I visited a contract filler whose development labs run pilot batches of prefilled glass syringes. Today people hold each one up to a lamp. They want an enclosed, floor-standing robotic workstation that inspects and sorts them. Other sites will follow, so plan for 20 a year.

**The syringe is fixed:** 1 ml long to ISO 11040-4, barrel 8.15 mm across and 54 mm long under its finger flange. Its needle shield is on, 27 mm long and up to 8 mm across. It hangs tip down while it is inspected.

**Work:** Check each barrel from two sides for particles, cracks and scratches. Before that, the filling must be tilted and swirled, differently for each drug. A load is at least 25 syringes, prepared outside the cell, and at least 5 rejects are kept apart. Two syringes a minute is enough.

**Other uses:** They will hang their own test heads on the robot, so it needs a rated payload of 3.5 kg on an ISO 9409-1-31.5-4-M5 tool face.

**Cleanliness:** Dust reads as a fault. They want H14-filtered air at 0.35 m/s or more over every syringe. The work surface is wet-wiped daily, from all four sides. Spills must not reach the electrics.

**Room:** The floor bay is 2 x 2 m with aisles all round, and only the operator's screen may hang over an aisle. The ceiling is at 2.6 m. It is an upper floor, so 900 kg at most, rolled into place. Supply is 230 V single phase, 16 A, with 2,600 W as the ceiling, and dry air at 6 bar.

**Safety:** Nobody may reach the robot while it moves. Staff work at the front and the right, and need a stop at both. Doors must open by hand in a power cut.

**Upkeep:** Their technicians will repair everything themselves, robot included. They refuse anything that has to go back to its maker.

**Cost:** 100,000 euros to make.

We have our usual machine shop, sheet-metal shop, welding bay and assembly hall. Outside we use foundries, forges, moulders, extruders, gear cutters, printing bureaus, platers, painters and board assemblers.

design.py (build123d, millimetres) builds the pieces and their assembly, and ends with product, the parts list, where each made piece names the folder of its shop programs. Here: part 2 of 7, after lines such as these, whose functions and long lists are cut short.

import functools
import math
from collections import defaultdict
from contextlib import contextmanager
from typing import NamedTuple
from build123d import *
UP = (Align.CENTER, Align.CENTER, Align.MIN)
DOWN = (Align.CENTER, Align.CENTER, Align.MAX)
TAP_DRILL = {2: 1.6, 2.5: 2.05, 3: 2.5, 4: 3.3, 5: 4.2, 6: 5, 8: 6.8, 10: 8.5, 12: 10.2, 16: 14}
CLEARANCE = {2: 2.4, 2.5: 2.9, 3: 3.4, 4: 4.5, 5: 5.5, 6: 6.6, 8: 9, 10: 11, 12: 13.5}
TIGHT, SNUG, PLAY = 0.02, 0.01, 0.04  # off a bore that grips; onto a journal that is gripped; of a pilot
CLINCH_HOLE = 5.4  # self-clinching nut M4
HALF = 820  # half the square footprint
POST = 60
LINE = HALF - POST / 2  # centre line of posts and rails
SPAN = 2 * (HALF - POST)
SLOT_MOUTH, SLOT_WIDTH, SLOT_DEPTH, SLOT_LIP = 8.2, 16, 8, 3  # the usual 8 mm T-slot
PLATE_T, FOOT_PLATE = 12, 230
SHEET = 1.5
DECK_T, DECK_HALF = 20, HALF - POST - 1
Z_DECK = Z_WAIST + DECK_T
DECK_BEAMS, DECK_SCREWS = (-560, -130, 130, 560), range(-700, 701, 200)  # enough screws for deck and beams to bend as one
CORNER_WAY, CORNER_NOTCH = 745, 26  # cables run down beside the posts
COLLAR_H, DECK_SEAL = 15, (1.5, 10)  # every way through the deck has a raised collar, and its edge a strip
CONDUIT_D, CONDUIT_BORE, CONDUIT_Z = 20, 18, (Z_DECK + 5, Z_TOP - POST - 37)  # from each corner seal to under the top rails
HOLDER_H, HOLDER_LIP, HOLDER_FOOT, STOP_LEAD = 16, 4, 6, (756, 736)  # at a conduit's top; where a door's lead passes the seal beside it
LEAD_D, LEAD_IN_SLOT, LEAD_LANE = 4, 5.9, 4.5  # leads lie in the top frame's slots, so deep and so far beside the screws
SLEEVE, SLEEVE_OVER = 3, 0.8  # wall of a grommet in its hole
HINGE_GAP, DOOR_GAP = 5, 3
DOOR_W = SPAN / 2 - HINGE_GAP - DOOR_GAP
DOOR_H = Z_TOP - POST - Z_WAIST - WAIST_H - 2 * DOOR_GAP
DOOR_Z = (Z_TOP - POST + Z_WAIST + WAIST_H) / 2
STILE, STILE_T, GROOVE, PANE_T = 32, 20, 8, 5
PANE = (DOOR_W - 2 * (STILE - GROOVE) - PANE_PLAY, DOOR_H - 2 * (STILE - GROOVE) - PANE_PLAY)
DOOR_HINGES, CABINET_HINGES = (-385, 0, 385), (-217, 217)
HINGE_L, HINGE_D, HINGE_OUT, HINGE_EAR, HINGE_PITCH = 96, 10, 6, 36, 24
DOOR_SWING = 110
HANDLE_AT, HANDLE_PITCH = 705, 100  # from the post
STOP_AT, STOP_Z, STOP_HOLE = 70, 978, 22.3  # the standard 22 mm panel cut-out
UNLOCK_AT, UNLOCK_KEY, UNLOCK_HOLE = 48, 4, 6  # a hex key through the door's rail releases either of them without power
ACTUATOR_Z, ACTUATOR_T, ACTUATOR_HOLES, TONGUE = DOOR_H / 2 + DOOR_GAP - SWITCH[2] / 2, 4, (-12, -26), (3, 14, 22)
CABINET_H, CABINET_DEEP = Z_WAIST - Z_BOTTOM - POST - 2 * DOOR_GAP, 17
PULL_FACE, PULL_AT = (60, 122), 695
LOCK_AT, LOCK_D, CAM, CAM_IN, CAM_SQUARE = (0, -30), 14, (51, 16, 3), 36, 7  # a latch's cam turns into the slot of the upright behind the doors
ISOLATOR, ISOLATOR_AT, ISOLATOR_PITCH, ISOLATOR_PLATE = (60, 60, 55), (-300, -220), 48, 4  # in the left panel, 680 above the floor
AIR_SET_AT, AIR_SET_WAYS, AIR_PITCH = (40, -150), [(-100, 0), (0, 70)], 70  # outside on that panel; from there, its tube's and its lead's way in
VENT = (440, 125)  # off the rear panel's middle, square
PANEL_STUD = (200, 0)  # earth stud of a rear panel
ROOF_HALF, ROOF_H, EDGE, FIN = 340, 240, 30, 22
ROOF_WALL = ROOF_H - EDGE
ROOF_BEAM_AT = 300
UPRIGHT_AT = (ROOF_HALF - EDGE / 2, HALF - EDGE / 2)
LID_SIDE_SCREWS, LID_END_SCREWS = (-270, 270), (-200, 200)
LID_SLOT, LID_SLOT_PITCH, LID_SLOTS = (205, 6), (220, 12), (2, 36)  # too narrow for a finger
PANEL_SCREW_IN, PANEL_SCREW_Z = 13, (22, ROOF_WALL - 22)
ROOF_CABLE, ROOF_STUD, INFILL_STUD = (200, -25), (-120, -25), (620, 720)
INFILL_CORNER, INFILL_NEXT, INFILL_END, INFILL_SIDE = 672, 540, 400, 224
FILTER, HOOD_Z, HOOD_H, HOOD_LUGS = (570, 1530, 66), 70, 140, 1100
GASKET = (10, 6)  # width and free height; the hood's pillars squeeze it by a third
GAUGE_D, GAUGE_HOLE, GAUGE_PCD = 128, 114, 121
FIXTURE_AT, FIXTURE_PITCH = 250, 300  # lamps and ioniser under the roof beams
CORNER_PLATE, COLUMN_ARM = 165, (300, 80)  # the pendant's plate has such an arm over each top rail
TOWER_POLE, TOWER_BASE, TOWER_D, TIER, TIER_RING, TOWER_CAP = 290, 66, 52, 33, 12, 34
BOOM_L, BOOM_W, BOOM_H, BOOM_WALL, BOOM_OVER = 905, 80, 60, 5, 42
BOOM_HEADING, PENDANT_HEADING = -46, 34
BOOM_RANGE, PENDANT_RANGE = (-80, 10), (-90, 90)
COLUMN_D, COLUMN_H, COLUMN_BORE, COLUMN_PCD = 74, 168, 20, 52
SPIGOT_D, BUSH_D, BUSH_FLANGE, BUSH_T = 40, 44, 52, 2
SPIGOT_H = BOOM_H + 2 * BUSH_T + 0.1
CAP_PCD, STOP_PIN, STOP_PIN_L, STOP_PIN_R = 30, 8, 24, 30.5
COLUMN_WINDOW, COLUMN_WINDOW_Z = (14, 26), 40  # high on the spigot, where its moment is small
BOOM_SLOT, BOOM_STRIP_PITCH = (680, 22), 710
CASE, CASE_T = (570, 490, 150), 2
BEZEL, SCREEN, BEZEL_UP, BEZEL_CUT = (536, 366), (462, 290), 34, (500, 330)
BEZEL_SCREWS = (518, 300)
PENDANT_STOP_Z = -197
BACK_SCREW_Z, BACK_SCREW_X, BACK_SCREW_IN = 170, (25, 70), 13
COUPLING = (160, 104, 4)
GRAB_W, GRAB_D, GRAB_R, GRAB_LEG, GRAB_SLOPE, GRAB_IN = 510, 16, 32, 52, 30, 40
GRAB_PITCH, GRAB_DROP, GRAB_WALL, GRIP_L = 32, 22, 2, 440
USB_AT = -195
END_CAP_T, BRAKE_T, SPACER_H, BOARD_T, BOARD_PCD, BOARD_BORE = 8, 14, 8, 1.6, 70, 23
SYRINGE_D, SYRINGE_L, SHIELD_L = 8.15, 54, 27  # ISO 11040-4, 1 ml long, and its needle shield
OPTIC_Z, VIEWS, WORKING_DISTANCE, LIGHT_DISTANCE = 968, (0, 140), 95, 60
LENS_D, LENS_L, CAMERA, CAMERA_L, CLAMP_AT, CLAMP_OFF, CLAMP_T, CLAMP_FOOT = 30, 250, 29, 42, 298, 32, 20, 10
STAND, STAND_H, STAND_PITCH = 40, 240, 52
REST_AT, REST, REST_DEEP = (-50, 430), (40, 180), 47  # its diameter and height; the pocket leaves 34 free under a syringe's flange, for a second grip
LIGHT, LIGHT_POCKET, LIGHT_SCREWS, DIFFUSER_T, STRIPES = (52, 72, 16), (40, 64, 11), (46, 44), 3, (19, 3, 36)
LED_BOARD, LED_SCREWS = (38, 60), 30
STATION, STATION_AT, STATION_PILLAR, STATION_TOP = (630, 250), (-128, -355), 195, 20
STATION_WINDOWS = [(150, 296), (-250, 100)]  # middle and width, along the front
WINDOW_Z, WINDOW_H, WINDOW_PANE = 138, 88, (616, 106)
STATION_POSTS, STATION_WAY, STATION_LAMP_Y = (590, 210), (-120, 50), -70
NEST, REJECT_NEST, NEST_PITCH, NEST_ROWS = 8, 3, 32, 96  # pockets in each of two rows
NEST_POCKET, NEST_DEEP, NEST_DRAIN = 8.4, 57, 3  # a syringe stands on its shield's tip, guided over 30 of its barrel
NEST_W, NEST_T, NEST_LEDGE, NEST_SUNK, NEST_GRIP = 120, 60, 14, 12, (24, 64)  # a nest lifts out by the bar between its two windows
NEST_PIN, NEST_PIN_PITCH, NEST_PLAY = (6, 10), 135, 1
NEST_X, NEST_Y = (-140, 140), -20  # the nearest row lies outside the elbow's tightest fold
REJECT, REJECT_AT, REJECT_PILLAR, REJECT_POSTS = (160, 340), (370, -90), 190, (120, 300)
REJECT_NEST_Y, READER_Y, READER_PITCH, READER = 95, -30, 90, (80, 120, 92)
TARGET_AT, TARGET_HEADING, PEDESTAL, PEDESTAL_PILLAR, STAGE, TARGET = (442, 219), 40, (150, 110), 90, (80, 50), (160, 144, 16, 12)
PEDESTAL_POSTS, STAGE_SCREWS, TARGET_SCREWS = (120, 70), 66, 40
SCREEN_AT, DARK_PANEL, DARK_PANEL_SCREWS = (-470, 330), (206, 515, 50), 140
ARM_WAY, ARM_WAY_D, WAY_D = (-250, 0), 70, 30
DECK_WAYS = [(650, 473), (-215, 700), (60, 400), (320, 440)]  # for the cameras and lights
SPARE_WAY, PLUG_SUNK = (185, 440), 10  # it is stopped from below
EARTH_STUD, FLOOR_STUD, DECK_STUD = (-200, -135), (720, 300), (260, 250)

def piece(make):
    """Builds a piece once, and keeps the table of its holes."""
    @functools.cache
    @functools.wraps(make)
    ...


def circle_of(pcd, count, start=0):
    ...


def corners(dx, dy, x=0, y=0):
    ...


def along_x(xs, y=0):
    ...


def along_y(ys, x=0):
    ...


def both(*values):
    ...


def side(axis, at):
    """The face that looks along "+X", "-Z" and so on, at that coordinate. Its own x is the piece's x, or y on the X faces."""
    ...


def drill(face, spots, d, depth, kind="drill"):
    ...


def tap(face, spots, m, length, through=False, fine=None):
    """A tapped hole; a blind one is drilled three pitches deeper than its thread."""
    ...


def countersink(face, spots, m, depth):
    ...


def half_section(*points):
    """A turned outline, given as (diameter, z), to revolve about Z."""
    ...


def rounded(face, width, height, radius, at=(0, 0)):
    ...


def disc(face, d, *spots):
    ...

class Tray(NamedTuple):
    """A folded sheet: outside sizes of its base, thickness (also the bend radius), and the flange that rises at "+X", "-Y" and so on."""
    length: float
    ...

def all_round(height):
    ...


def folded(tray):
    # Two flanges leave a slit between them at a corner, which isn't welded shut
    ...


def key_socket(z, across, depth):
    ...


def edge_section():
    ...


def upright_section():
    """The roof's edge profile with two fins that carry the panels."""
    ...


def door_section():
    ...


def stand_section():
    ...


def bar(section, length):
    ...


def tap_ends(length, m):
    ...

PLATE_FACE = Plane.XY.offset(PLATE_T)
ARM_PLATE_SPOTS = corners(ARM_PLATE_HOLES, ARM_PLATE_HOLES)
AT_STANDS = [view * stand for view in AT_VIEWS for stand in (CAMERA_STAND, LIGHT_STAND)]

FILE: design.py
AT_STATION, AT_REJECT = Pos(*STATION_AT, Z_DECK), Pos(*REJECT_AT, Z_DECK)
AT_PEDESTAL = Pos(*TARGET_AT, Z_DECK) * Rot(0, 0, TARGET_HEADING)
DARK_PANEL_SPOTS = along_x((SCREEN_AT[0] + x for x in both(DARK_PANEL_SCREWS / 2)), SCREEN_AT[1] + DARK_PANEL[2] - 18)
DECK_SPOTS = [(x, y) for x in DECK_BEAMS for y in DECK_SCREWS]


def on_deck(place, spots):
    return [tuple((place * Pos(*spot)).position)[:2] for spot in spots]


@piece
def make_deck():
    top = Plane.XY.offset(DECK_T)
    pillars = on_deck(AT_STATION, corners(*STATION_POSTS)) + on_deck(AT_REJECT, corners(*REJECT_POSTS)) + on_deck(AT_PEDESTAL, corners(*PEDESTAL_POSTS))
    with BuildPart() as deck:
        extrude(rounded(Plane.XY, 2 * DECK_HALF, 2 * DECK_HALF, 3), amount=DECK_T)
        countersink(top, DECK_SPOTS, 6, DECK_T)
        tap(top, ARM_PLATE_SPOTS, 10, DECK_T, through=True)
        tap(top, pillars + DARK_PANEL_SPOTS, 6, 12)
        tap(top, on_deck(AT_STATION, along_x(both(FIXTURE_PITCH / 2), STATION_LAMP_Y)), 4, 11)
        drill(top, [tuple(stand.position)[:2] for stand in AT_STANDS] + [REST_AT], CLEARANCE[8], DECK_T)
        for corner in corners(2 * DECK_HALF, 2 * DECK_HALF):
            extrude(rounded(top, 2 * CORNER_NOTCH, 2 * CORNER_NOTCH, 12, corner), amount=-DECK_T, mode=Mode.SUBTRACT)
        drill(top, DECK_WAYS + on_deck(AT_STATION, [STATION_WAY]) + [REJECT_AT, SPARE_WAY], WAY_D, DECK_T, "bore")
        drill(top, [ARM_WAY], ARM_WAY_D, DECK_T, "bore")
        tap(side("-Z", 0), [(DECK_STUD[0], -DECK_STUD[1])], 5, 11)
    return deck.part


@piece
def make_deck_grommet(way, *bores):
    """A rubber cap that stands over the deck and grips each cable; bores are x, y and diameter."""
    outside = way + SLEEVE_OVER
    with BuildPart() as grommet:
        revolve(half_section((0, 1), (outside - 2 * SLEEVE, 1), (outside - 2 * SLEEVE, -16), (way - 2, -16), (outside, -14), (outside, -3), (way - 0.2, -2), (way - 0.2, 0),
                             (way + 8, 0), (way + 8, 2), (way - 14, COLLAR_H), (0, COLLAR_H)))
        for x, y, d in bores:
            extrude(disc(Plane.XY, d, (x, y)), amount=COLLAR_H, mode=Mode.SUBTRACT)
    return grommet.part


@piece
def make_deck_plug():
    outside, top = WAY_D + SLEEVE_OVER, DECK_T - PLUG_SUNK
    with BuildPart() as plug:
        revolve(half_section((0, -2), (WAY_D + 8, -2), (WAY_D + 8, 0), (outside, 0), (outside, top - 1), (WAY_D - 1, top), (outside - 2 * SLEEVE, top), (outside - 2 * SLEEVE, 0), (0, 0)))
    return plug.part


@piece
def make_corner_seal():
    """It fills a notch of the deck, about the cell's middle, and grips the foot of a conduit."""
    # Silicone closes its small hole where no lead passes, and its corner at the post, and isn't drawn
    with BuildPart() as seal:
        extrude(rounded(Plane.XY, 2 * CORNER_NOTCH + 0.4, 2 * CORNER_NOTCH + 0.4, 12.2, (DECK_HALF, DECK_HALF)), amount=COLLAR_H, both=True)
        Box(SPAN, SPAN, 2 * COLLAR_H, mode=Mode.INTERSECT)
        for d, spot in ((CONDUIT_BORE - 1, (CORNER_WAY, CORNER_WAY)), (LEAD_D, STOP_LEAD)):
            extrude(disc(Plane.XY, d, spot), amount=COLLAR_H, both=True, mode=Mode.SUBTRACT)
        extrude(disc(Plane.XY.offset(CONDUIT_Z[0] - Z_DECK), CONDUIT_D - 1.8, (CORNER_WAY, CORNER_WAY)), amount=COLLAR_H, mode=Mode.SUBTRACT)
    return seal.part


@piece
def make_conduit():
    with BuildPart() as conduit:
        with BuildSketch():
            Circle(CONDUIT_D / 2)
            Circle(CONDUIT_BORE / 2, mode=Mode.SUBTRACT)
        extrude(amount=CONDUIT_Z[1] - CONDUIT_Z[0])
    return conduit.part


HOLDER_FACE, HOLDER_SPOT = side("-X", SPAN / 2 - CORNER_WAY - HOLDER_FOOT), (LINE - CORNER_WAY, 0)


@piece
def make_conduit_holder():
    """A cap on the conduit's top, whose round lip spares the cables, with an arm to the post's slot."""
    with BuildPart() as holder:
        with BuildSketch():
            Circle(CONDUIT_D / 2 + 4)
            with Locations((SPAN / 2 - CORNER_WAY, 0)):
                Rectangle(HOLDER_FOOT, HOLDER_SPOT[0] + 7, align=(Align.MAX, Align.MIN))
        extrude(amount=HOLDER_H / 2, both=True)
        Cylinder(CONDUIT_BORE / 2 - 0.3, HOLDER_H, mode=Mode.SUBTRACT)
        fillet(holder.edges(Select.LAST).filter_by(GeomType.CIRCLE).sort_by(Axis.Z)[-1], 2)
        extrude(disc(side("-Z", -HOLDER_H / 2), CONDUIT_D + 0.4), amount=HOLDER_LIP - HOLDER_H, mode=Mode.SUBTRACT)
        drill(HOLDER_FACE, [HOLDER_SPOT], CLEARANCE[4], HOLDER_FOOT)
    return holder.part


@piece
def make_slot_cover(length):
    """It lies flush in a T-slot's mouth, at z = 0, and its barbs catch behind the lips."""
    flank = SLOT_MOUTH / 2 - 0.05
    half = [(flank, 0), (flank, SLOT_LIP), (flank + 0.4, SLOT_LIP), (flank - 0.6, SLOT_LIP + 0.8), (flank - 0.6, 0.8)]
    with BuildPart() as cover:
        with BuildSketch(Plane.YZ):
            Polygon(*half, *((-y, z) for y, z in half[::-1]), align=None)
        extrude(amount=length / 2, both=True)
    return cover.part


@piece
def make_strip(width, length, t):
    with BuildPart() as strip:
        Box(width, length, t, align=UP)
    return strip.part


# ================================================================ doors: x = 0 at the post, y inward, z along the hinge line
HINGE_AXIS = (-HINGE_GAP / 2, -HINGE_OUT)
HINGE_LEAF = HINGE_GAP - 0.5
HINGE_POST_SPOTS, HINGE_DOOR_SPOTS = along_y(both(HINGE_PITCH / 2), POST / 2), along_y(both(HINGE_EAR), STILE_T / 2)
HINGE_POST_FACE, HINGE_DOOR_FACE = side("-X", -HINGE_LEAF), side("+X", HINGE_LEAF - HINGE_GAP)
DOOR_MIDDLE = -HINGE_GAP - DOOR_W / 2


@piece
def make_post_leaf():
    """The door's face meets the nose on its knuckle when it is fully open."""
    with BuildPart() as leaf:
        with Locations((0, -HINGE_OUT, 0)):
            Box(HINGE_LEAF, HINGE_OUT + POST / 2 + 8, 44, align=(Align.MAX, Align.MIN, Align.CENTER))
        with BuildSketch(Location(HINGE_AXIS, DOOR_SWING)):
            Polygon((0, 0), (-5, HINGE_OUT), (-10, HINGE_OUT), (-10, 2), (-2, -4), align=None)
        extrude(amount=22, both=True)
        with Locations(HINGE_AXIS):
            Cylinder(HINGE_D / 2, 44)
            Cylinder(2.55, 50, mode=Mode.SUBTRACT)
        countersink(HINGE_POST_FACE, HINGE_POST_SPOTS, 4, HINGE_LEAF)
    return leaf.part


@piece
def make_door_leaf():
    ear = HINGE_L / 2 - 22.1
    with BuildPart() as leaf:
        for z in both(HINGE_L / 2 - ear / 2):
            with Locations((-HINGE_GAP, -HINGE_OUT, z)):
                Box(HINGE_LEAF, HINGE_OUT + CABINET_DEEP, ear, align=(Align.MIN, Align.MIN, Align.CENTER))
            with Locations((*HINGE_AXIS, z)):
                Cylinder(HINGE_D / 2, ear)
        with Locations(HINGE_AXIS):
            Cylinder(2.5, HINGE_L)
        countersink(HINGE_DOOR_FACE, HINGE_DOOR_SPOTS, 4, HINGE_LEAF)
    return leaf.part


STILE_EDGE, STILE_CORNERS = side("-Y", -STILE / 2), along_x(both((DOOR_H - STILE) / 2))
DOOR_RAIL_L = DOOR_W - 2 * STILE


@piece
def make_stile(hinged):
    with BuildPart() as stile:
        bar(door_section(), DOOR_H)
        countersink(STILE_EDGE, STILE_CORNERS, 6, STILE)
        if hinged:
            tap(STILE_EDGE, along_x(z + dz for z in DOOR_HINGES for dz in both(HINGE_EAR)), 4, 10)
        else:
            tap(side("+Z", STILE_T / 2), along_x(both(*(ACTUATOR_Z + z for z in ACTUATOR_HOLES))), 4, 8.5, through=True)
    return stile.part


@piece
def make_door_rail():
    with BuildPart() as rail:
        bar(door_section(), DOOR_RAIL_L)
        tap_ends(DOOR_RAIL_L, 6)
        drill(side("+Z", STILE_T / 2), [(UNLOCK_AT - STILE / 2 - DOOR_RAIL_L / 2, (DOOR_H - STILE) / 2 - ACTUATOR_Z)], UNLOCK_HOLE, STILE_T)
    return rail.part


HANDLE_SPOTS = along_y(both(HANDLE_PITCH / 2), -HANDLE_AT - DOOR_MIDDLE)
STOP_SPOT = (-STOP_AT - DOOR_MIDDLE, STOP_Z - DOOR_Z)


@piece
def make_pane(with_stop):
    top = Plane.XY.offset(PANE_T)
    with BuildPart() as pane:
        extrude(rounded(Plane.XY, *PANE, 2), amount=PANE_T)
        drill(top, HANDLE_SPOTS, CLEARANCE[6], PANE_T)
        if with_stop:
            drill(top, [STOP_SPOT], STOP_HOLE, PANE_T, "bore")
    return pane.part


@piece
def make_handle():
    with BuildPart() as handle:
        with BuildLine(Plane.YZ) as bow:
            FilletPolyline((-HANDLE_PITCH / 2, 0), (-HANDLE_PITCH / 2, 31), (HANDLE_PITCH / 2, 31), (HANDLE_PITCH / 2, 0), radius=20)
        sweep(disc(Plane.XY, 14, (0, -HANDLE_PITCH / 2)), bow.line)
        extrude(disc(Plane.XY, 17, *along_y(both(HANDLE_PITCH / 2))), amount=6)
        tap(side("-Z", 0), along_y(both(HANDLE_PITCH / 2)), 6, 13)
    return handle.part


@piece
def make_door_switch(size, holes):
    """It lies on a rail, either way up, with its head behind the handle stile. A sprung bolt holds the door's tongue until a solenoid draws it,
    or a quarter turn of the release in its front does; that also opens its contacts, and stays until it is turned back."""
    length, depth, height = size
    face = side("-Y", STILE_T + ACTUATOR_T)
    with BuildPart() as switch:
        extrude(rounded(face, length, height, 2, ((length - depth) / 2, 0)), amount=-depth)
        extrude(rounded(face, TONGUE[1] + 5, TONGUE[0] + 3, 1), amount=-TONGUE[2] - 2, mode=Mode.SUBTRACT)
        with BuildSketch(face):
            with Locations((UNLOCK_AT, 0)):
                Circle(UNLOCK_KEY + 1.5)
                Circle(UNLOCK_KEY + 1, mode=Mode.SUBTRACT)
                RegularPolygon(UNLOCK_KEY / 2, 6, major_radius=False)
        extrude(amount=-5, mode=Mode.SUBTRACT)
        drill(Plane.XY.offset(height / 2), along_x(holes, POST / 2), CLEARANCE[4], height)
    return switch.part


@piece
def make_actuator():
    with BuildPart() as actuator:
        extrude(rounded(Plane.XY, 40, 20, 3, (-14, 0)), amount=ACTUATOR_T)
        Box(*TONGUE[:2], ACTUATOR_T + TONGUE[2], align=UP)
        extrude(rounded(Plane.YZ, 7, 8, 1, (0, TONGUE[2] - 4)), amount=TONGUE[0], both=True, mode=Mode.SUBTRACT)
        countersink(Plane.XY.offset(ACTUATOR_T), along_x(ACTUATOR_HOLES), 4, ACTUATOR_T)
    return actuator.part


@piece
def make_stop_button():
    """On a panel whose face is z = 0; its neck has the thread M22 x 1.5."""
    with BuildPart() as button:
        revolve(half_section((0, -16), (22, -16), (22, 1.5), (29, 1.5), (29, 9), (20, 9), (20, 17), (36, 19), (38, 27), (28, 32), (0, 34)))
    return button.part


@piece
def make_contact_box():
    with BuildPart() as box:
        revolve(half_section((22, 0), (66, 0), (66, -56), (58, -60), (0, -60), (0, -56), (58, -56), (58, -16), (22, -16)))
        extrude(disc(side("-Y", -33), 7, (0, -40)), amount=-6, mode=Mode.SUBTRACT)
    return box.part


CABINET_DOOR = Tray(DOOR_W, CABINET_H, SHEET, all_round(CABINET_DEEP))
REAR_PANEL = Tray(SPAN, CABINET_H, SHEET, {"-Y": CABINET_DEEP, "+Y": CABINET_DEEP, "-X": POST / 2 + 10, "+X": POST / 2 + 10})
PULL_SPOT, PULL_CUT = (-PULL_AT - DOOR_MIDDLE, 0), (PULL_FACE[0] - 12, PULL_FACE[1] - 14)
REAR_PANEL_SPOTS = [z + dz for z in CABINET_HINGES for dz in both(HINGE_PITCH / 2)]
AIR_SET_FACE, AIR_SPOTS = side("-Z", 0).shift_origin((*AIR_SET_AT, 0)), along_x(both(AIR_PITCH / 2))


@piece
def make_cabinet_door():
    with BuildPart() as door:
        add(folded(CABINET_DOOR))
        extrude(rounded(Plane.XY, *PULL_CUT, 2, PULL_SPOT), amount=SHEET, mode=Mode.SUBTRACT)
        drill(side("+X", DOOR_W / 2), along_x((z + dz for z in CABINET_HINGES for dz in both(HINGE_EAR)), STILE_T / 2), CLEARANCE[4], SHEET)
        drill(side("+X", DOOR_W / 2), [(0, STILE_T / 2)], CLEARANCE[5], SHEET)
    return door.part


@piece
def make_rear_panel(isolator=False):
    with BuildPart() as panel:
        add(folded(REAR_PANEL))
        extrude(rounded(Plane.XY, VENT[1], VENT[1], 2, (VENT[0], 0)), amount=SHEET, mode=Mode.SUBTRACT)
        drill(Plane.XY.offset(SHEET), [PANEL_STUD], CLEARANCE[5], SHEET)
        drill(side("+X", SPAN / 2), along_x(REAR_PANEL_SPOTS, POST / 2), CLEARANCE[4], SHEET)
        drill(side("-X", -SPAN / 2), along_x(REAR_PANEL_SPOTS, -POST / 2), CLEARANCE[4], SHEET)
        if isolator:
            drill(Plane.XY.offset(SHEET), [ISOLATOR_AT], 12, SHEET)
            drill(Plane.XY.offset(SHEET), corners(ISOLATOR_PITCH, ISOLATOR_PITCH, *ISOLATOR_AT), CLEARANCE[4], SHEET)
            drill(AIR_SET_FACE, AIR_SPOTS, CLINCH_HOLE, SHEET)
            drill(AIR_SET_FACE, AIR_SET_WAYS, 16.5, SHEET)
    return panel.part


def clip_in_body(face, cut, front, deep):
    """A bezel before a panel (z < 0), a body through its cut-out, and two spring barbs behind it."""
    extrude(rounded(Plane.XY, *face, 3), amount=-front)
    extrude(rounded(Plane.XY, cut[0] - 0.2, cut[1] - 0.2, 2.5), amount=deep)
    with BuildSketch(Plane.YZ, mode=Mode.PRIVATE) as barbs:
        Polygon((-cut[1] / 2 - 0.5, SHEET), (cut[1] / 2 + 0.5, SHEET), (cut[1] / 2 - 1, SHEET + 6), (1 - cut[1] / 2, SHEET + 6), align=None)
    extrude(barbs.sketch, amount=8, both=True)


@piece
def make_flush_pull():
    with BuildPart() as pull:
        clip_in_body(PULL_FACE, PULL_CUT, 2, 15)
        extrude(rounded(Plane.XY.offset(-2), 30, 92, 3), amount=14, mode=Mode.SUBTRACT)
        extrude(rounded(Plane.XY.offset(-1), 26, 66, 2, (0, -11)), amount=13)
        extrude(disc(Plane.XY, LOCK_D + 6, LOCK_AT), amount=CAM_IN - 0.1)
        extrude(disc(Plane.XY, LOCK_D + 0.1, LOCK_AT), amount=CAM_IN, both=True, mode=Mode.SUBTRACT)
    return pull.part


@piece
def make_lock_barrel():
    """With its keyway, and a square for the cam on its inner end."""
    with BuildPart() as barrel:
        revolve(half_section((0, -2), (LOCK_D + 3, -2), (LOCK_D + 3, -1.05), (LOCK_D, -1.05), (LOCK_D, CAM_IN), (0, CAM_IN)))
        extrude(rounded(Plane.XY.offset(CAM_IN), CAM_SQUARE - 0.06, CAM_SQUARE - 0.06, 1), amount=CAM[2] - 0.3)
        extrude(rounded(Plane.XY.offset(-2), 1.6, 8, 0.4), amount=14, mode=Mode.SUBTRACT)
        tap(Plane.XY.offset(CAM_IN + CAM[2] - 0.3), [(0, 0)], 5, 12)
    return barrel.part


@piece
def make_lock_cam():
    reach, width, t = CAM
    with BuildPart() as cam:
        extrude(rounded(Plane.XY.offset(CAM_IN), reach + width / 2, width, 5, (reach / 2 - width / 4, 0)), amount=t)
        extrude(rounded(Plane.XY.offset(CAM_IN), CAM_SQUARE, CAM_SQUARE, 1), amount=t, mode=Mode.SUBTRACT)
    return cam.part


@piece
def make_vent(deep):
    """A louvred filter; the deep one has a fan behind it."""
    with BuildPart() as vent:
        clip_in_body((VENT[1] + 24,) * 2, (VENT[1],) * 2, 6, deep)
        extrude(disc(Plane.XY, VENT[1] - 10), amount=deep, mode=Mode.SUBTRACT)
        with GridLocations(0, 13, 1, 9):
            Box(VENT[1] - 10, 8, 6, align=DOWN, mode=Mode.SUBTRACT)
    return vent.part


@piece
def make_isolator():
    with BuildPart() as switch:
        extrude(rounded(Plane.XY, *ISOLATOR[:2], 4), amount=ISOLATOR[2])
        Box(6.1, 6.1, 16, align=UP, mode=Mode.SUBTRACT)
        tap(side("-Z", 0), corners(ISOLATOR_PITCH, ISOLATOR_PITCH), 4, 9)
    return switch.part


@piece
def make_isolator_plate():
    with BuildPart() as plate:
        extrude(rounded(Plane.XY, ISOLATOR[0] + 6, ISOLATOR[1] + 6, 5), amount=ISOLATOR_PLATE)
        drill(Plane.XY.offset(ISOLATOR_PLATE), [(0, 0)], 10, ISOLATOR_PLATE)
        drill(Plane.XY.offset(ISOLATOR_PLATE), corners(ISOLATOR_PITCH, ISOLATOR_PITCH), CLEARANCE[4], ISOLATOR_PLATE)
    return plate.part


@piece
def make_isolator_handle():
    """Its grip has an eye for a padlock, and its square shaft goes into the switch."""
    with BuildPart() as handle:
        revolve(half_section((0, 0), (10, 0), (10, ISOLATOR_PLATE), (50, ISOLATOR_PLATE), (48, 12), (0, 12)))
        extrude(rounded(Plane.XY.offset(12), 12, 46, 5), amount=20)
        extrude(disc(Plane.YZ, 8, (12, 21)), amount=6, both=True, mode=Mode.SUBTRACT)
        Box(6, 6, 16, align=DOWN)
    return handle.part


# ================================================================ roof
LONG_EDGE, SHORT_EDGE = 2 * (HALF - 3), 2 * (ROOF_HALF - EDGE)
LID_SPOTS = [(x, y) for x in both(UPRIGHT_AT[0]) for y in LID_SIDE_SCREWS] + [(x, y) for x in LID_END_SCREWS for y in both(UPRIGHT_AT[1])]
UPRIGHT_SPOTS = corners(2 * UPRIGHT_AT[0], 2 * UPRIGHT_AT[1])
INFILL_SPOTS = along_y(both(INFILL_CORNER, INFILL_NEXT, INFILL_SIDE), LINE) + [(x, y) for x in (INFILL_CORNER, INFILL_NEXT, INFILL_END) for y in both(LINE)]
GAUGE_SPOTS = circle_of(GAUGE_PCD, 3, 90)
BARBS = (1, 3, 5)  # under the face of a push-in cap


@piece
def make_roof_upright():
    fin = SHEET - EDGE / 2
    with BuildPart() as upright:
        bar(upright_section(), ROOF_WALL)
        tap_ends(ROOF_WALL, 6)
        heights = [z - ROOF_WALL / 2 for z in PANEL_SCREW_Z]
        tap(side("-Y", fin), along_x(heights, EDGE / 2 + PANEL_SCREW_IN), 4, 4, through=True)
        tap(side("-Z", fin), along_x(heights, -EDGE / 2 - PANEL_SCREW_IN), 4, 4, through=True)
    return upright.part


@piece
def make_roof_edge(length):
    top = side("+Z", EDGE / 2)
    with BuildPart() as edge:
        bar(edge_section(), length)
        tap(top, along_x(LID_SIDE_SCREWS if length == LONG_EDGE else LID_END_SCREWS), 6, 14, through=True)
        if length == LONG_EDGE:
            drill(top, along_x(both(UPRIGHT_AT[1])), CLEARANCE[6], EDGE)
    return edge.part


@piece
def make_edge_cap():
    # Its pin's barbs, and the boom plug's, are drawn as the bore squeezes them
    with BuildPart() as cap:
        extrude(rounded(Plane.XY, EDGE, EDGE, 2), amount=3)
        Cylinder(TAP_DRILL[6] / 2 - 0.6, 7, align=DOWN)
        with Locations(*((0, 0, -z) for z in BARBS)):
            Cylinder(TAP_DRILL[6] / 2 + 0.02, 1.2, align=DOWN)
    return cap.part


def roof_tray(length):
    return Tray(length - 2 * FIN - 4, ROOF_WALL, SHEET, {"-Y": 20, "+Y": 20})


def roof_panel_spots(length):
    return [(x, z - ROOF_WALL / 2) for x in both(length / 2 - PANEL_SCREW_IN) for z in PANEL_SCREW_Z]


@piece
def make_roof_panel(length, gauge=False):
    inside = Plane.XY.offset(SHEET)
    with BuildPart() as panel:
        add(folded(roof_tray(length)))
        Box(length, ROOF_WALL - 4 * SHEET, SHEET, align=UP)
        drill(inside, roof_panel_spots(length), CLEARANCE[4], SHEET)
        if gauge:
            drill(inside, [(0, 0)], GAUGE_HOLE, SHEET)
            drill(inside, GAUGE_SPOTS, CLEARANCE[3], SHEET)
        elif length == SHORT_EDGE:
            drill(inside, [ROOF_CABLE], 16.5, SHEET)
            drill(inside, [ROOF_STUD], CLEARANCE[5], SHEET)
    return panel.part


@piece
def make_roof_lid():
    top = Plane.XY.offset(SHEET)
    with BuildPart() as lid:
        extrude(rounded(Plane.XY, 2 * ROOF_HALF, 2 * HALF, 2), amount=SHEET)
        with BuildSketch():
            with GridLocations(*LID_SLOT_PITCH, *LID_SLOTS):
                SlotOverall(*LID_SLOT)
        extrude(amount=SHEET, mode=Mode.SUBTRACT)
        drill(top, LID_SPOTS + UPRIGHT_SPOTS, CLEARANCE[6], SHEET)
    return lid.part


@piece
def make_infill():
    top = Plane.XY.offset(SHEET)
    with BuildPart() as infill:
        extrude(rounded(Plane.XY, HALF - ROOF_HALF, 2 * HALF, 3, ((HALF + ROOF_HALF) / 2, 0)), amount=SHEET)
        drill(top, INFILL_SPOTS, CLEARANCE[6], SHEET)
        drill(top, along_y(both(LINE), LINE), CLEARANCE[8], SHEET)
        drill(top, along_y(both(CORNER_WAY), CORNER_WAY), 16.5, SHEET)
        drill(top, [INFILL_STUD], CLEARANCE[5], SHEET)
    return infill.part


@piece
def make_filter():
    with BuildPart() as hepa:
        Box(*FILTER, align=UP)
        for z, way in ((0, UP), (FILTER[2], DOWN)):
            with Locations((0, 0, z)):
                Box(FILTER[0] - 40, FILTER[1] - 40, 6, align=way, mode=Mode.SUBTRACT)
    return hepa.part


@piece
def make_gasket():
    with BuildPart() as gasket:
        Box(*FILTER[:2], GASKET[1], align=UP)
        Box(FILTER[0] - 2 * GASKET[0], FILTER[1] - 2 * GASKET[0], GASKET[1], align=UP, mode=Mode.SUBTRACT)
    return gasket.part


HOOD_SPOTS = corners(2 * ROOF_BEAM_AT, HOOD_LUGS)


@piece
def make_fan_hood():
    with BuildPart() as hood:
        Box(FILTER[0], FILTER[1], HOOD_H, align=UP)
        for y in both(HOOD_LUGS / 2):
            extrude(rounded(Plane.XY, 2 * ROOF_BEAM_AT + 24, 40, 4, (0, y)), amount=3)
        drill(Plane.XY.offset(3), HOOD_SPOTS, CLEARANCE[6], 3)
        Box(FILTER[0] - 30, FILTER[1] - 30, 3, align=UP, mode=Mode.SUBTRACT)
        with Locations((0, 0, 3)):
            Box(FILTER[0] - 6, FILTER[1] - 6, HOOD_H - 6, align=UP, mode=Mode.SUBTRACT)
        with Locations((0, 0, HOOD_H)):
            with PolarLocations(95, 4, 45):
                Cylinder(55, 3, align=DOWN, mode=Mode.SUBTRACT)
            Cylinder(35, 60, align=DOWN)
        extrude(disc(side("+Y", FILTER[1] / 2), 10, (-ROOF_CABLE[0], HOOD_Z - ROOF_WALL / 2 + ROOF_CABLE[1])), amount=-2, mode=Mode.SUBTRACT)
        extrude(disc(side("-Y", -FILTER[1] / 2), 6, (0, ROOF_WALL / 2 - HOOD_Z)), amount=-3, mode=Mode.SUBTRACT)
    return hood.part


@piece
def make_impeller():
    with BuildPart() as impeller:
        with Locations((0, 0, HOOD_H - 110)):
            Cylinder(175, 3, align=UP)
            Cylinder(50, 50, align=UP)
            with PolarLocations(125, 7):
                Box(90, 3, 95, rotation=(0, 0, 40), align=UP)
    return impeller.part


@piece
def make_gauge():
    """Before the panel where z < 0."""
    with BuildPart() as gauge:
        revolve(half_section((0, -8), (GAUGE_D - 22, -8), (GAUGE_D - 22, -11), (GAUGE_D - 4, -11), (GAUGE_D, -8), (GAUGE_D, 0), (GAUGE_HOLE - 0.4, 0), (GAUGE_HOLE - 0.4, 40), (0, 40)))
        extrude(rounded(Plane.XY.offset(-8), 72, 28, 2), amount=-1.5)
        tap(Plane.XY, GAUGE_SPOTS, 3, 6)
    return gauge.part


@piece
def make_gauge_face():
    with BuildPart() as face:
        extrude(disc(Plane.XY.offset(-8), GAUGE_D - 22.2), amount=-1)
        extrude(rounded(Plane.XY.offset(-8), 72.2, 28.2, 2), amount=-1, mode=Mode.SUBTRACT)
    return face.part


@piece
def make_lamp_bar():
    with BuildPart() as lamp:
        extrude(rounded(Plane.XY, FIXTURE_PITCH + 20, 26, 3), amount=5)
        extrude(rounded(Plane.XY, FIXTURE_PITCH - 20, 26, 3), amount=18)
        drill(Plane.XY.offset(5), along_x(both(FIXTURE_PITCH / 2)), CLEARANCE[4], 5)
    return lamp.part


@piece
def make_ioniser():
    with BuildPart() as ioniser:
        extrude(rounded(Plane.XY, FIXTURE_PITCH + 20, 40, 3), amount=5)
        extrude(rounded(Plane.XY, FIXTURE_PITCH - 20, 56, 12), amount=52)
        with GridLocations(80, 0, 3, 1):
            Cylinder(16, 68, align=UP)
        drill(Plane.XY.offset(5), along_x(both(FIXTURE_PITCH / 2)), CLEARANCE[4], 5)
    return ioniser.part

@piece
def make_tower_pole():
    with BuildPart() as pole:
        revolve(half_section((10, -14), (16, -14), (16, 0), (30, 0), (30, 5), (18, 7), (18, TOWER_POLE), (10, TOWER_POLE)))
    return pole.part


@piece
def make_tower_base():
    with BuildPart() as base:
        revolve(half_section((10, 0), (26, 0), (TOWER_D, TOWER_BASE - 22), (TOWER_D, TOWER_BASE), (TOWER_D - 8, TOWER_BASE), (10, 20)))
    return base.part


@piece
def make_tower_cap():
    with BuildPart() as cap:
        Cylinder(TOWER_D / 2, TOWER_CAP, align=UP)
        fillet(cap.edges().group_by(Axis.Z)[-1], 4)
    return cap.part


# ================================================================ pendant
COLUMN_TURN = 180 - sum(BOOM_RANGE) / -2  # turns the cable window along the boom at mid swing
COLUMN_SPOTS, COLUMN_CAP_SPOTS = circle_of(COLUMN_PCD, 4, 45), circle_of(CAP_PCD, 3)
STOP_PIN_SPOTS, STOP_PIN_DEEP = along_y(both(STOP_PIN_R)), STOP_PIN_L - BUSH_T - BOOM_WALL
PLATE_COLUMN_SPOTS = circle_of(COLUMN_PCD, 4, -45 - BOOM_HEADING - COLUMN_TURN)
CORNER_SPOTS = [spot for x in (INFILL_CORNER, INFILL_NEXT) for spot in ((-x, -LINE), (-LINE, -x))]
COUPLING_SPOTS = circle_of(COLUMN_PCD, 4, 45 + BOOM_HEADING - PENDANT_HEADING)
COLUMN_OUTLINE = [(COLUMN_BORE, 0), (COLUMN_D - 1, 0), (COLUMN_D, 0.5), (COLUMN_D, COLUMN_H - 0.5), (COLUMN_D - 1, COLUMN_H), (SPIGOT_D - 0.06, COLUMN_H),
                  (SPIGOT_D - 0.06, COLUMN_H + SPIGOT_H - 1), (SPIGOT_D - 2, COLUMN_H + SPIGOT_H), (COLUMN_BORE, COLUMN_H + SPIGOT_H)]
COLUMN_CAP_OUTLINE = [(0, 0), (COLUMN_D - 1, 0), (COLUMN_D, 0.5), (COLUMN_D, 6), (COLUMN_D - 4, 8), (0, 8)]
COLUMN_WINDOW_FACE = Plane((-SPIGOT_D / 2, 0, COLUMN_H + COLUMN_WINDOW_Z), x_dir=(0, 1, 0), z_dir=(-1, 0, 0))
PLATE_UNDER_COLUMN = Plane((-CORNER_WAY, -CORNER_WAY, 0), x_dir=(1, 0, 0), z_dir=(0, 0, -1))


@piece
def make_column_plate():
    with BuildPart() as plate:
        with BuildSketch() as outline:
            with Locations((-HALF, -HALF)):
                for size in ((CORNER_PLATE, CORNER_PLATE), COLUMN_ARM, COLUMN_ARM[::-1]):
                    Rectangle(*size, align=(Align.MIN, Align.MIN))
            fillet(outline.vertices(), 8)
        extrude(amount=PLATE_T)
        countersink(PLATE_FACE, [(-LINE, -LINE)], 8, PLATE_T)
        countersink(PLATE_FACE, CORNER_SPOTS, 6, PLATE_T)
        drill(PLATE_UNDER_COLUMN, [(0, 0)], COLUMN_BORE, PLATE_T)
        countersink(PLATE_UNDER_COLUMN, PLATE_COLUMN_SPOTS, 8, PLATE_T)
    return plate.part


@piece
def make_column():
    with BuildPart() as column:
        revolve(half_section(*COLUMN_OUTLINE))
        tap(side("-Z", 0), COLUMN_SPOTS, 8, 26)
        tap(Plane.XY.offset(COLUMN_H + SPIGOT_H), COLUMN_CAP_SPOTS, 4, 10)
        drill(Plane.XY.offset(COLUMN_H), STOP_PIN_SPOTS, STOP_PIN - TIGHT, STOP_PIN_DEEP, "ream")
        extrude(rounded(COLUMN_WINDOW_FACE, *COLUMN_WINDOW, 6), amount=-14, mode=Mode.SUBTRACT)
    return column.part


@piece
def make_column_cap():
    with BuildPart() as cap:
        revolve(half_section(*COLUMN_CAP_OUTLINE))
        countersink(Plane.XY.offset(8), COLUMN_CAP_SPOTS, 4, 8)
    return cap.part


@piece
def make_bush():
    with BuildPart() as bush:
        revolve(half_section((SPIGOT_D, BUSH_T), (BUSH_FLANGE, BUSH_T), (BUSH_FLANGE, 0), (BUSH_D + 0.04, 0), (BUSH_D + 0.04, -6), (SPIGOT_D, -6)))
    return bush.part


def boom_slots():
    """The arcs in which the column's two stop pins and the hanger's one run, and the hand hole for the cable."""
    with BuildSketch(mode=Mode.PRIVATE) as slots:
        for pin in (COLUMN_TURN - 90, COLUMN_TURN + 90):
            SlotArc(Edge.make_circle(STOP_PIN_R, start_angle=pin - BOOM_RANGE[1], end_angle=pin - BOOM_RANGE[0]), STOP_PIN + 0.2)
        with Locations((BOOM_L, 0)):
            SlotArc(Edge.make_circle(STOP_PIN_R, start_angle=90 + PENDANT_RANGE[0], end_angle=90 + PENDANT_RANGE[1]), STOP_PIN + 0.2)
        with Locations((BOOM_L / 2, 0)):
            SlotOverall(*BOOM_SLOT)
    return slots.sketch


STRIP_SPOTS = along_x(BOOM_L / 2 + x for x in both(BOOM_STRIP_PITCH / 2))


@piece
def make_boom():
    with BuildPart() as boom:
        with BuildSketch(Plane((-BOOM_OVER, 0, BOOM_H / 2), x_dir=(0, 1, 0), z_dir=(1, 0, 0))):
            RectangleRounded(BOOM_W, BOOM_H, BOOM_WALL)
            Rectangle(BOOM_W - 2 * BOOM_WALL, BOOM_H - 2 * BOOM_WALL, mode=Mode.SUBTRACT)
        extrude(amount=BOOM_L + 2 * BOOM_OVER)
        extrude(disc(Plane.XY, BUSH_D, (0, 0), (BOOM_L, 0)), amount=BOOM_H, mode=Mode.SUBTRACT)
        extrude(boom_slots(), amount=BOOM_WALL, mode=Mode.SUBTRACT)
        tap(side("-Z", 0), STRIP_SPOTS, 4, BOOM_WALL, through=True)
    return boom.part


@piece
def make_boom_plug():
    with BuildPart() as plug:
        extrude(rounded(Plane.XY, BOOM_W, BOOM_H, BOOM_WALL), amount=3)
        Box(BOOM_W - 2 * BOOM_WALL - 2, BOOM_H - 2 * BOOM_WALL - 2, 7, align=DOWN)
        with Locations(*((0, 0, -z) for z in BARBS)):
            Box(BOOM_W - 2 * BOOM_WALL + 0.04, BOOM_H - 2 * BOOM_WALL + 0.04, 1.2, align=DOWN)
        Box(BOOM_W - 2 * BOOM_WALL - 6, BOOM_H - 2 * BOOM_WALL - 6, 7, align=DOWN, mode=Mode.SUBTRACT)
    return plug.part


@piece
def make_boom_strip():
    with BuildPart() as strip:
        extrude(rounded(Plane.XY, BOOM_STRIP_PITCH + 24, BOOM_SLOT[1] + 14, 4, (BOOM_L / 2, 0)), amount=2)
        drill(Plane.XY.offset(2), STRIP_SPOTS, CLEARANCE[4], 2)
    return strip.part


# The case's own z runs back from its face, and its y points down.
PENDANT_CASE = Tray(CASE[0], CASE[1], CASE_T, all_round(CASE[2]))
PENDANT_BACK = Tray(CASE[0] - 2 * CASE_T, CASE[1] - 2 * CASE_T - 1, CASE_T, dict.fromkeys(("-X", "+X", "+Y"), 22))
CASE_TOP = Plane((0, -CASE[1] / 2, CASE[2] / 2), x_dir=(1, 0, 0), z_dir=(0, -1, 0))
CASE_BOTTOM = Plane((0, CASE[1] / 2 - CASE_T, 0), x_dir=(1, 0, 0), z_dir=(0, -1, 0))
GRAB_SPOTS = [(x, GRAB_IN + y) for x in both(GRAB_W / 2) for y in both(GRAB_PITCH / 2)]
BACK_LIFT = (CASE[1] - PENDANT_BACK.width) / 2 - CASE_T  # the back lies against the case's top
BACK_SIDE_NUTS = [z - BACK_LIFT for z in both(BACK_SCREW_Z)]
BEZEL_SPOTS = corners(*BEZEL_SCREWS, 0, -BEZEL_UP)


@piece
def make_pendant_case():
    inside = Plane.XY.offset(CASE_T)
    with BuildPart() as case:
        add(folded(PENDANT_CASE))
        extrude(rounded(Plane.XY, *BEZEL_CUT, 3, (0, -BEZEL_UP)), amount=CASE_T, mode=Mode.SUBTRACT)
        drill(inside, BEZEL_SPOTS, CLEARANCE[4], CASE_T)
        drill(inside, [(0, -PENDANT_STOP_Z)], STOP_HOLE, CASE_T)
        drill(CASE_TOP, COUPLING_SPOTS, CLEARANCE[8], CASE_T)
        drill(CASE_TOP, [(0, 0)], COLUMN_BORE, CASE_T)
        drill(CASE_TOP, along_x(both(*BACK_SCREW_X), CASE[2] / 2 - BACK_SCREW_IN), CLEARANCE[4], CASE_T)
        drill(CASE_BOTTOM, GRAB_SPOTS, CLEARANCE[5], CASE_T)
        drill(CASE_BOTTOM, [(USB_AT, GRAB_IN)], 16.5, CASE_T)
        drill(side("+X", CASE[0] / 2), along_x(both(BACK_SCREW_Z), CASE[2] - BACK_SCREW_IN), CLEARANCE[4], CASE_T)
        drill(side("-X", -CASE[0] / 2), along_x(both(BACK_SCREW_Z), BACK_SCREW_IN - CASE[2]), CLEARANCE[4], CASE_T)
    return case.part


@piece
def make_pendant_back():
    """Screwed to the case's sides and top, it closes the box that hangs from the coupling."""
    with BuildPart() as back:
        add(folded(PENDANT_BACK))
        drill(side("+X", PENDANT_BACK.length / 2), along_x(BACK_SIDE_NUTS, BACK_SCREW_IN), CLINCH_HOLE, CASE_T)
        drill(side("-X", -PENDANT_BACK.length / 2), along_x(BACK_SIDE_NUTS, -BACK_SCREW_IN), CLINCH_HOLE, CASE_T)
        drill(side("+Y", PENDANT_BACK.width / 2), along_x(both(*BACK_SCREW_X), -BACK_SCREW_IN), CLINCH_HOLE, CASE_T)
    return back.part


@piece
def make_coupling_plate():
    top = Plane.XY.offset(COUPLING[2])
    with BuildPart() as plate:
        extrude(rounded(Plane.XY, *COUPLING[:2], 8), amount=COUPLING[2])
        drill(top, COUPLING_SPOTS, CLEARANCE[8], COUPLING[2])
        drill(top, [(0, 0)], COLUMN_BORE, COUPLING[2])
    return plate.part


@piece
def make_touch_panel():
    with BuildPart() as panel:
        extrude(rounded(Plane.XY, *BEZEL, 5), amount=-9)
        extrude(rounded(Plane.XY, BEZEL_CUT[0] - 1, BEZEL_CUT[1] - 1, 3), amount=50)
        extrude(rounded(Plane.XY.offset(-9), *SCREEN, 1), amount=2, mode=Mode.SUBTRACT)
        tap(Plane.XY, corners(*BEZEL_SCREWS), 4, 6)
    return panel.part


@piece
def make_screen():
    with BuildPart() as screen:
        extrude(rounded(Plane.XY.offset(-7), *SCREEN, 1), amount=-1.5)
    return screen.part


@piece
def make_grab_rail():
    with BuildPart() as rail:
        with BuildLine() as path:
            FilletPolyline((-GRAB_W / 2, 0), (-GRAB_W / 2, -GRAB_LEG - GRAB_R), (GRAB_W / 2, -GRAB_LEG - GRAB_R), (GRAB_W / 2, 0), radius=GRAB_R)
        with BuildSketch(Plane.XZ.shift_origin((-GRAB_W / 2, 0, 0))):
            Circle(GRAB_D / 2)
            Circle(GRAB_D / 2 - GRAB_WALL, mode=Mode.SUBTRACT)
        sweep(path=path.line)
    return rail.part


GRAB_SOCKET = Pos(0, 0, -GRAB_DROP) * Rot(GRAB_SLOPE, 0, 0)
GRAB_SCREW = Plane(GRAB_SOCKET * Pos(0, -12, -GRAB_D / 2 - 6) * Rot(180, 0, 0))


@piece
def make_grab_bracket():
    with BuildPart() as bracket:
        extrude(rounded(Plane.XY, 46, 54, 8), amount=-46)
        extrude(disc(Plane(GRAB_SOCKET * Rot(90, 0, 0)), GRAB_D + 0.2), amount=60, mode=Mode.SUBTRACT)
        tap(Plane.XY, along_y(both(GRAB_PITCH / 2)), 5, 10)
        drill(GRAB_SCREW.offset(20), [(0, 0)], 5.5, 20)
        tap(GRAB_SCREW, [(0, 0)], 5, 6.5, through=True)
    return bracket.part


# ================================================================ stations
STATION_TRAY = Tray(*STATION, SHEET, all_round(STATION_PILLAR + SHEET))
REJECT_TRAY = Tray(*REJECT, SHEET, all_round(REJECT_PILLAR / 2 + SHEET))
PEDESTAL_TRAY = Tray(*PEDESTAL, SHEET, all_round(PEDESTAL_PILLAR + SHEET))
DARK_TRAY = Tray(*DARK_PANEL[:2], SHEET, {"-X": 20, "+X": 20, "+Y": DARK_PANEL[2]})


@piece
def make_pillar(length):
    with BuildPart() as pillar:
        with BuildSketch():
            RegularPolygon(6.5, 6, major_radius=False)
        extrude(amount=length)
        Cylinder(3, 10, align=DOWN)
        tap(Plane.XY.offset(length), [(0, 0)], 6, 14)
    return pillar.part


@piece
def make_station_tray():
    inside = Plane.XY.offset(SHEET)
    with BuildPart() as tray:
        add(folded(STATION_TRAY))
        for x, width in STATION_WINDOWS:
            extrude(rounded(side("-Y", -STATION[1] / 2), width, WINDOW_H, 3, (x, WINDOW_Z)), amount=-SHEET, mode=Mode.SUBTRACT)
        drill(inside, corners(*STATION_POSTS), CLEARANCE[6], SHEET)
        drill(inside, along_x(both(FIXTURE_PITCH / 2), STATION_LAMP_Y), CLEARANCE[4], SHEET)
        drill(inside, [STATION_WAY], WAY_D, SHEET)
    return tray.part


@piece
def make_station_window():
    with BuildPart() as window:
        extrude(rounded(Plane.XY, *WINDOW_PANE, 2), amount=DIFFUSER_T)
    return window.part


def nest_outline(face, count, at=(0, 0), ledges=True, play=0):
    return rounded(face, count * NEST_PITCH + 2 * play, NEST_W + 2 * (NEST_LEDGE * ledges + play), 8 + play, at)


def nest_windows(face, count):
    bar_w, across = NEST_GRIP
    length = count * NEST_PITCH / 2 - bar_w
    return [rounded(face, length, across, 10, (x, 0)) for x in both((length + bar_w) / 2)]


def nest_pins(x=0, y=0):
    return along_y((y + dy for dy in both(NEST_PIN_PITCH / 2)), x)


def nest_pockets(count):
    return [((k - (count - 1) / 2) * NEST_PITCH, y) for y in both(NEST_ROWS / 2) for k in range(count)]


NEST_TOP, NEST_UNDER = side("+Z", NEST_SUNK), side("-Z", NEST_SUNK - NEST_T)
NESTED_Z = NEST_SUNK - NEST_DEEP + SHIELD_L + SYRINGE_L  # of a syringe's flange


@piece
def make_nest(count):
    """It hangs by two ledges, whose underside is z = 0."""
    with BuildPart() as nest:
        extrude(nest_outline(NEST_TOP, count), amount=-NEST_SUNK)
        extrude(nest_outline(NEST_TOP, count, ledges=False), amount=-NEST_T)
        for window in nest_windows(NEST_TOP, count):
            extrude(window, amount=-NEST_T, mode=Mode.SUBTRACT)
        drill(NEST_TOP, nest_pockets(count), NEST_POCKET, NEST_DEEP, "flat")
        chamfer(nest.edges(Select.LAST).filter_by(GeomType.CIRCLE).group_by(Axis.Z)[-1], 1)
        drill(NEST_UNDER, nest_pockets(count), NEST_DRAIN, NEST_T - NEST_DEEP)
        drill(NEST_TOP, nest_pins(), NEST_PIN[0], NEST_SUNK)
    return nest.part


@piece
def make_nest_pin():
    d, high = NEST_PIN[0] - 0.15, NEST_PIN[1]
    with BuildPart() as pin:
        revolve(half_section((0, -6), (4, -6), (4, 0), (d, 0), (d, high - 3), (d - 2.4, high), (0, high)))
        key_socket(high, 2, 3)
    return pin.part


@piece
def make_station_top():
    top = Plane.XY.offset(STATION_TOP)
    with BuildPart() as plate:
        extrude(rounded(Plane.XY, *STATION, 4), amount=STATION_TOP)
        for x in NEST_X:
            extrude(nest_outline(top, NEST, (x, NEST_Y), play=NEST_PLAY), amount=-NEST_SUNK, mode=Mode.SUBTRACT)
            extrude(nest_outline(top, NEST, (x, NEST_Y), False, NEST_PLAY), amount=-STATION_TOP, mode=Mode.SUBTRACT)
            tap(top.offset(-NEST_SUNK), nest_pins(x, NEST_Y), 4, STATION_TOP - NEST_SUNK, through=True)
        countersink(top, corners(*STATION_POSTS), 6, STATION_TOP)
    return plate.part


@piece
def make_reject_tray():
    inside = Plane.XY.offset(SHEET)
    with BuildPart() as tray:
        add(folded(REJECT_TRAY))
        drill(inside, corners(*REJECT_POSTS), CLEARANCE[6], SHEET)
        drill(inside, [(0, 0)], WAY_D, SHEET)
    return tray.part


READER_X = (REJECT[0] - READER[0]) / 2 - 6
READER_SPOTS = along_y((READER_Y + y for y in both(READER_PITCH / 2)), -READER_X)
REJECT_SEAT = Pos(0, REJECT_NEST_Y) * Rot(0, 0, 90)


@piece
def make_reject_hood():
    """Drawn upside down: its x runs the other way in the cell."""
    inside = Plane.XY.offset(SHEET)
    with BuildPart() as hood:
        add(folded(REJECT_TRAY))
        extrude(nest_outline(Plane(REJECT_SEAT), REJECT_NEST, ledges=False, play=NEST_PLAY), amount=SHEET, mode=Mode.SUBTRACT)
        drill(inside, corners(*REJECT_POSTS), CLEARANCE[6], SHEET)
        drill(inside, on_deck(REJECT_SEAT, nest_pins()), CLINCH_HOLE, SHEET)
        drill(inside, READER_SPOTS, CLEARANCE[4], SHEET)
        drill(inside, [(-READER_X, READER_Y)], 12, SHEET)
    return hood.part


@piece
def make_reader():
    with BuildPart() as reader:
        extrude(rounded(Plane.XY, *READER[:2], 4), amount=READER[2])
        extrude(rounded(side("+X", READER[0] / 2), 56, 26, 1, (24, 62)), amount=-1, mode=Mode.SUBTRACT)
        extrude(disc(side("+Y", READER[1] / 2), 30, (0, -60)), amount=-3, mode=Mode.SUBTRACT)
        tap(side("-Z", 0), along_y(both(READER_PITCH / 2)), 4, 9)
    return reader.part


@piece
def make_reader_display():
    with BuildPart() as display:
        extrude(rounded(side("+X", READER[0] / 2), 56, 26, 1, (24, 62)), amount=-1)
    return display.part


@piece
def make_pedestal():
    inside = Plane.XY.offset(SHEET)
    with BuildPart() as pedestal:
        add(folded(PEDESTAL_TRAY))
        drill(inside, corners(*PEDESTAL_POSTS), CLEARANCE[6], SHEET)
        drill(inside, corners(STAGE_SCREWS, STAGE_SCREWS), CLEARANCE[4], SHEET)
    return pedestal.part


TARGET_FACE = Plane((0, TARGET[3] / 2, STAGE[1]), x_dir=(1, 0, 0), z_dir=(0, -1, 0))
TARGET_SPOTS = along_x(both(TARGET_SCREWS / 2), TARGET[2] / 2)


@piece
def make_stage():
    with BuildPart() as stage:
        extrude(rounded(Plane.XY, STAGE[0], STAGE[0], 2), amount=STAGE[1])
        for z in (16, 33):
            extrude(rounded(Plane.XY.offset(z), 200, 200, 1) - rounded(Plane.XY.offset(z), STAGE[0] - 4, STAGE[0] - 4, 1), amount=1.5, mode=Mode.SUBTRACT)
        extrude(disc(side("+X", STAGE[0] / 2), 14, (-15, 25), (15, 42)), amount=28)
        extrude(rounded(TARGET_FACE, STAGE[0] - 10, 2 * TARGET[2], 1), amount=-14)
        tap(TARGET_FACE, TARGET_SPOTS, 4, 10)
        tap(side("-Z", 0), corners(STAGE_SCREWS, STAGE_SCREWS), 4, 9)
    return stage.part


@piece
def make_target_frame():
    width, height, rim, t = TARGET
    with BuildPart() as frame:
        extrude(rounded(Plane.XY, width, height, 3, (0, height / 2)), amount=t)
        extrude(rounded(Plane.XY, width - 2 * rim, height - 2 * rim, 4, (0, height / 2)), amount=t, mode=Mode.SUBTRACT)
        drill(Plane.XY.offset(t), TARGET_SPOTS, CLEARANCE[4], t)
    return frame.part


@piece
def make_dark_panel():
    with BuildPart() as panel:
        add(folded(DARK_TRAY))
        drill(side("+Y", DARK_PANEL[1] / 2), along_x(both(DARK_PANEL_SCREWS / 2), 18 - DARK_PANEL[2]), CLEARANCE[6], SHEET)
    return panel.part


# ================================================================ optics
STAND_SPOTS = along_y(both(STAND_PITCH / 2))
DIFFUSER_SPOTS, LED_SPOTS = corners(*LIGHT_SCREWS), along_x(both(LED_SCREWS / 2))
LIGHT_FLOOR = LIGHT[2] - LIGHT_POCKET[2]
LIGHT_WAY = (14, 10)  # up, and forward of the back
LIGHT_SIDE, LIGHT_SIDE_SPOTS = side("+X", LIGHT[0] / 2), along_x(both(13), LIGHT[2] / 2)  # two screws stop the holes for a side bracket


@piece
def make_stand():
    with BuildPart() as stand:
        bar(stand_section(), STAND_H)
        tap_ends(STAND_H, 8)
        middle = OPTIC_Z - Z_DECK - STAND_H / 2
        tap(side("+Z", STAND / 2 - SLOT_DEPTH), along_x(middle + x for x in both(STAND_PITCH / 2)), 5, 10, through=True)
    return stand.part


@piece
def make_stand_cap():
    with BuildPart() as cap:
        extrude(rounded(Plane.XY, STAND, STAND, 3), amount=6)
        countersink(Plane.XY.offset(6), [(0, 0)], 8, 6)
    return cap.part


@piece
def make_rest():
    """The hand sets a syringe down in its pocket, and takes it again lower down."""
    d, high = REST
    floor = high - REST_DEEP
    with BuildPart() as rest:
        revolve(half_section((0, 0), (d, 0), (d, high), (NEST_POCKET + 2, high), (NEST_POCKET, high - 1), (NEST_POCKET, floor), (0, floor)))
        drill(side("-Y", -d / 2), [(0, floor + 2)], NEST_DRAIN, d / 2)
        tap(side("-Z", 0), [(0, 0)], 8, 22)
    return rest.part


@piece
def make_light_housing():
    front = Plane.XY.offset(LIGHT[2])
    with BuildPart() as housing:
        extrude(rounded(Plane.XY, *LIGHT[:2], 4), amount=LIGHT[2])
        extrude(rounded(front, *LIGHT_POCKET[:2], 4.5), amount=-LIGHT_POCKET[2], mode=Mode.SUBTRACT)
        countersink(Plane.XY.offset(LIGHT_FLOOR), STAND_SPOTS, 5, LIGHT_FLOOR)
        tap(Plane.XY.offset(LIGHT_FLOOR), LED_SPOTS, 3, LIGHT_FLOOR, through=True)
        tap(front, DIFFUSER_SPOTS, 2.5, 7)
        wall = (LIGHT[0] - LIGHT_POCKET[0]) / 2
        drill(side("-X", -LIGHT[0] / 2), [(LIGHT_WAY[0], -LIGHT_WAY[1])], 6, wall)
        tap(LIGHT_SIDE, LIGHT_SIDE_SPOTS, 3, wall, through=True)
    return housing.part


@piece
def make_led_board():
    with BuildPart() as board:
        extrude(rounded(Plane.XY, *LED_BOARD, 4), amount=BOARD_T)
        drill(Plane.XY.offset(BOARD_T), LED_SPOTS, 3.2, BOARD_T)
    return board.part


@piece
def make_diffuser():
    count, pitch, length = STRIPES
    with BuildPart() as diffuser:
        extrude(rounded(Plane.XY, *LIGHT[:2], 4), amount=DIFFUSER_T)
        with Locations((0, 0, DIFFUSER_T)):
            with GridLocations(0, pitch, 1, count):
                Box(length, 0.15, 0.3, align=DOWN, mode=Mode.SUBTRACT)
        drill(Plane.XY.offset(DIFFUSER_T), DIFFUSER_SPOTS, CLEARANCE[2.5], DIFFUSER_T)
    return diffuser.part


CLAMP_EAR = LENS_D / 2 + 8.5


def clamp_outline():
    with BuildSketch(mode=Mode.PRIVATE) as outline:
        with Locations((CLAMP_OFF, 0)):
            Rectangle(CLAMP_FOOT, STAND_PITCH + 14, align=(Align.MAX, Align.CENTER))
            Rectangle(CLAMP_OFF, LENS_D + 4, align=(Align.MAX, Align.CENTER))
        Circle(LENS_D / 2 + 5)
        Rectangle(CLAMP_EAR + 5, 18, align=(Align.MAX, Align.CENTER))
        fillet(outline.vertices().filter_by(lambda v: -CLAMP_EAR < v.X < CLAMP_OFF - 1 and round(abs(v.Y)) in (9, LENS_D / 2 + 2)), 4.5)
    return outline.sketch


@piece
def make_lens_clamp():
    with BuildPart() as clamp:
        extrude(clamp_outline(), amount=CLAMP_T / 2, both=True)
        Cylinder(LENS_D / 2, CLAMP_T, mode=Mode.SUBTRACT)
        Box(CLAMP_EAR + 5, 2, CLAMP_T, align=(Align.MAX, Align.CENTER, Align.CENTER), mode=Mode.SUBTRACT)
        drill(side("-X", CLAMP_OFF - CLAMP_FOOT), along_x(both(STAND_PITCH / 2)), CLEARANCE[5], CLAMP_FOOT)
        drill(side("+Y", 9), [(-CLAMP_EAR - 0.5, 0)], CLEARANCE[4], 8)
        tap(side("-Y", -9), [(-CLAMP_EAR - 0.5, 0)], 4, 8, through=True)
    return clamp.part


@piece
def make_lens():
    """From the front rim at z = 0 back to its C-mount thread."""
    with BuildPart() as lens:
        revolve(half_section((0, 6), (31, 6), (33, 0), (38, 0), (38, 44), (LENS_D, 62), (LENS_D, 130), (LENS_D - 2, 130), (LENS_D - 2, 146), (LENS_D, 146), (LENS_D, LENS_L - 32),
                             (LENS_D - 3, LENS_L - 32), (LENS_D - 3, LENS_L - 24), (LENS_D, LENS_L - 24), (LENS_D, LENS_L), (25.4, LENS_L), (25.4, LENS_L + 4), (0, LENS_L + 4)))
    return lens.part


@piece
def make_camera():
    with BuildPart() as camera:
        Cylinder(14, 12, align=UP)
        extrude(rounded(Plane.XY.offset(12), CAMERA, CAMERA, 2), amount=CAMERA_L - 12)
        extrude(rounded(Plane.XY.offset(CAMERA_L), 20, 14, 2), amount=20)
        Cylinder(12.7, 10, align=UP, mode=Mode.SUBTRACT)
    return camera.part
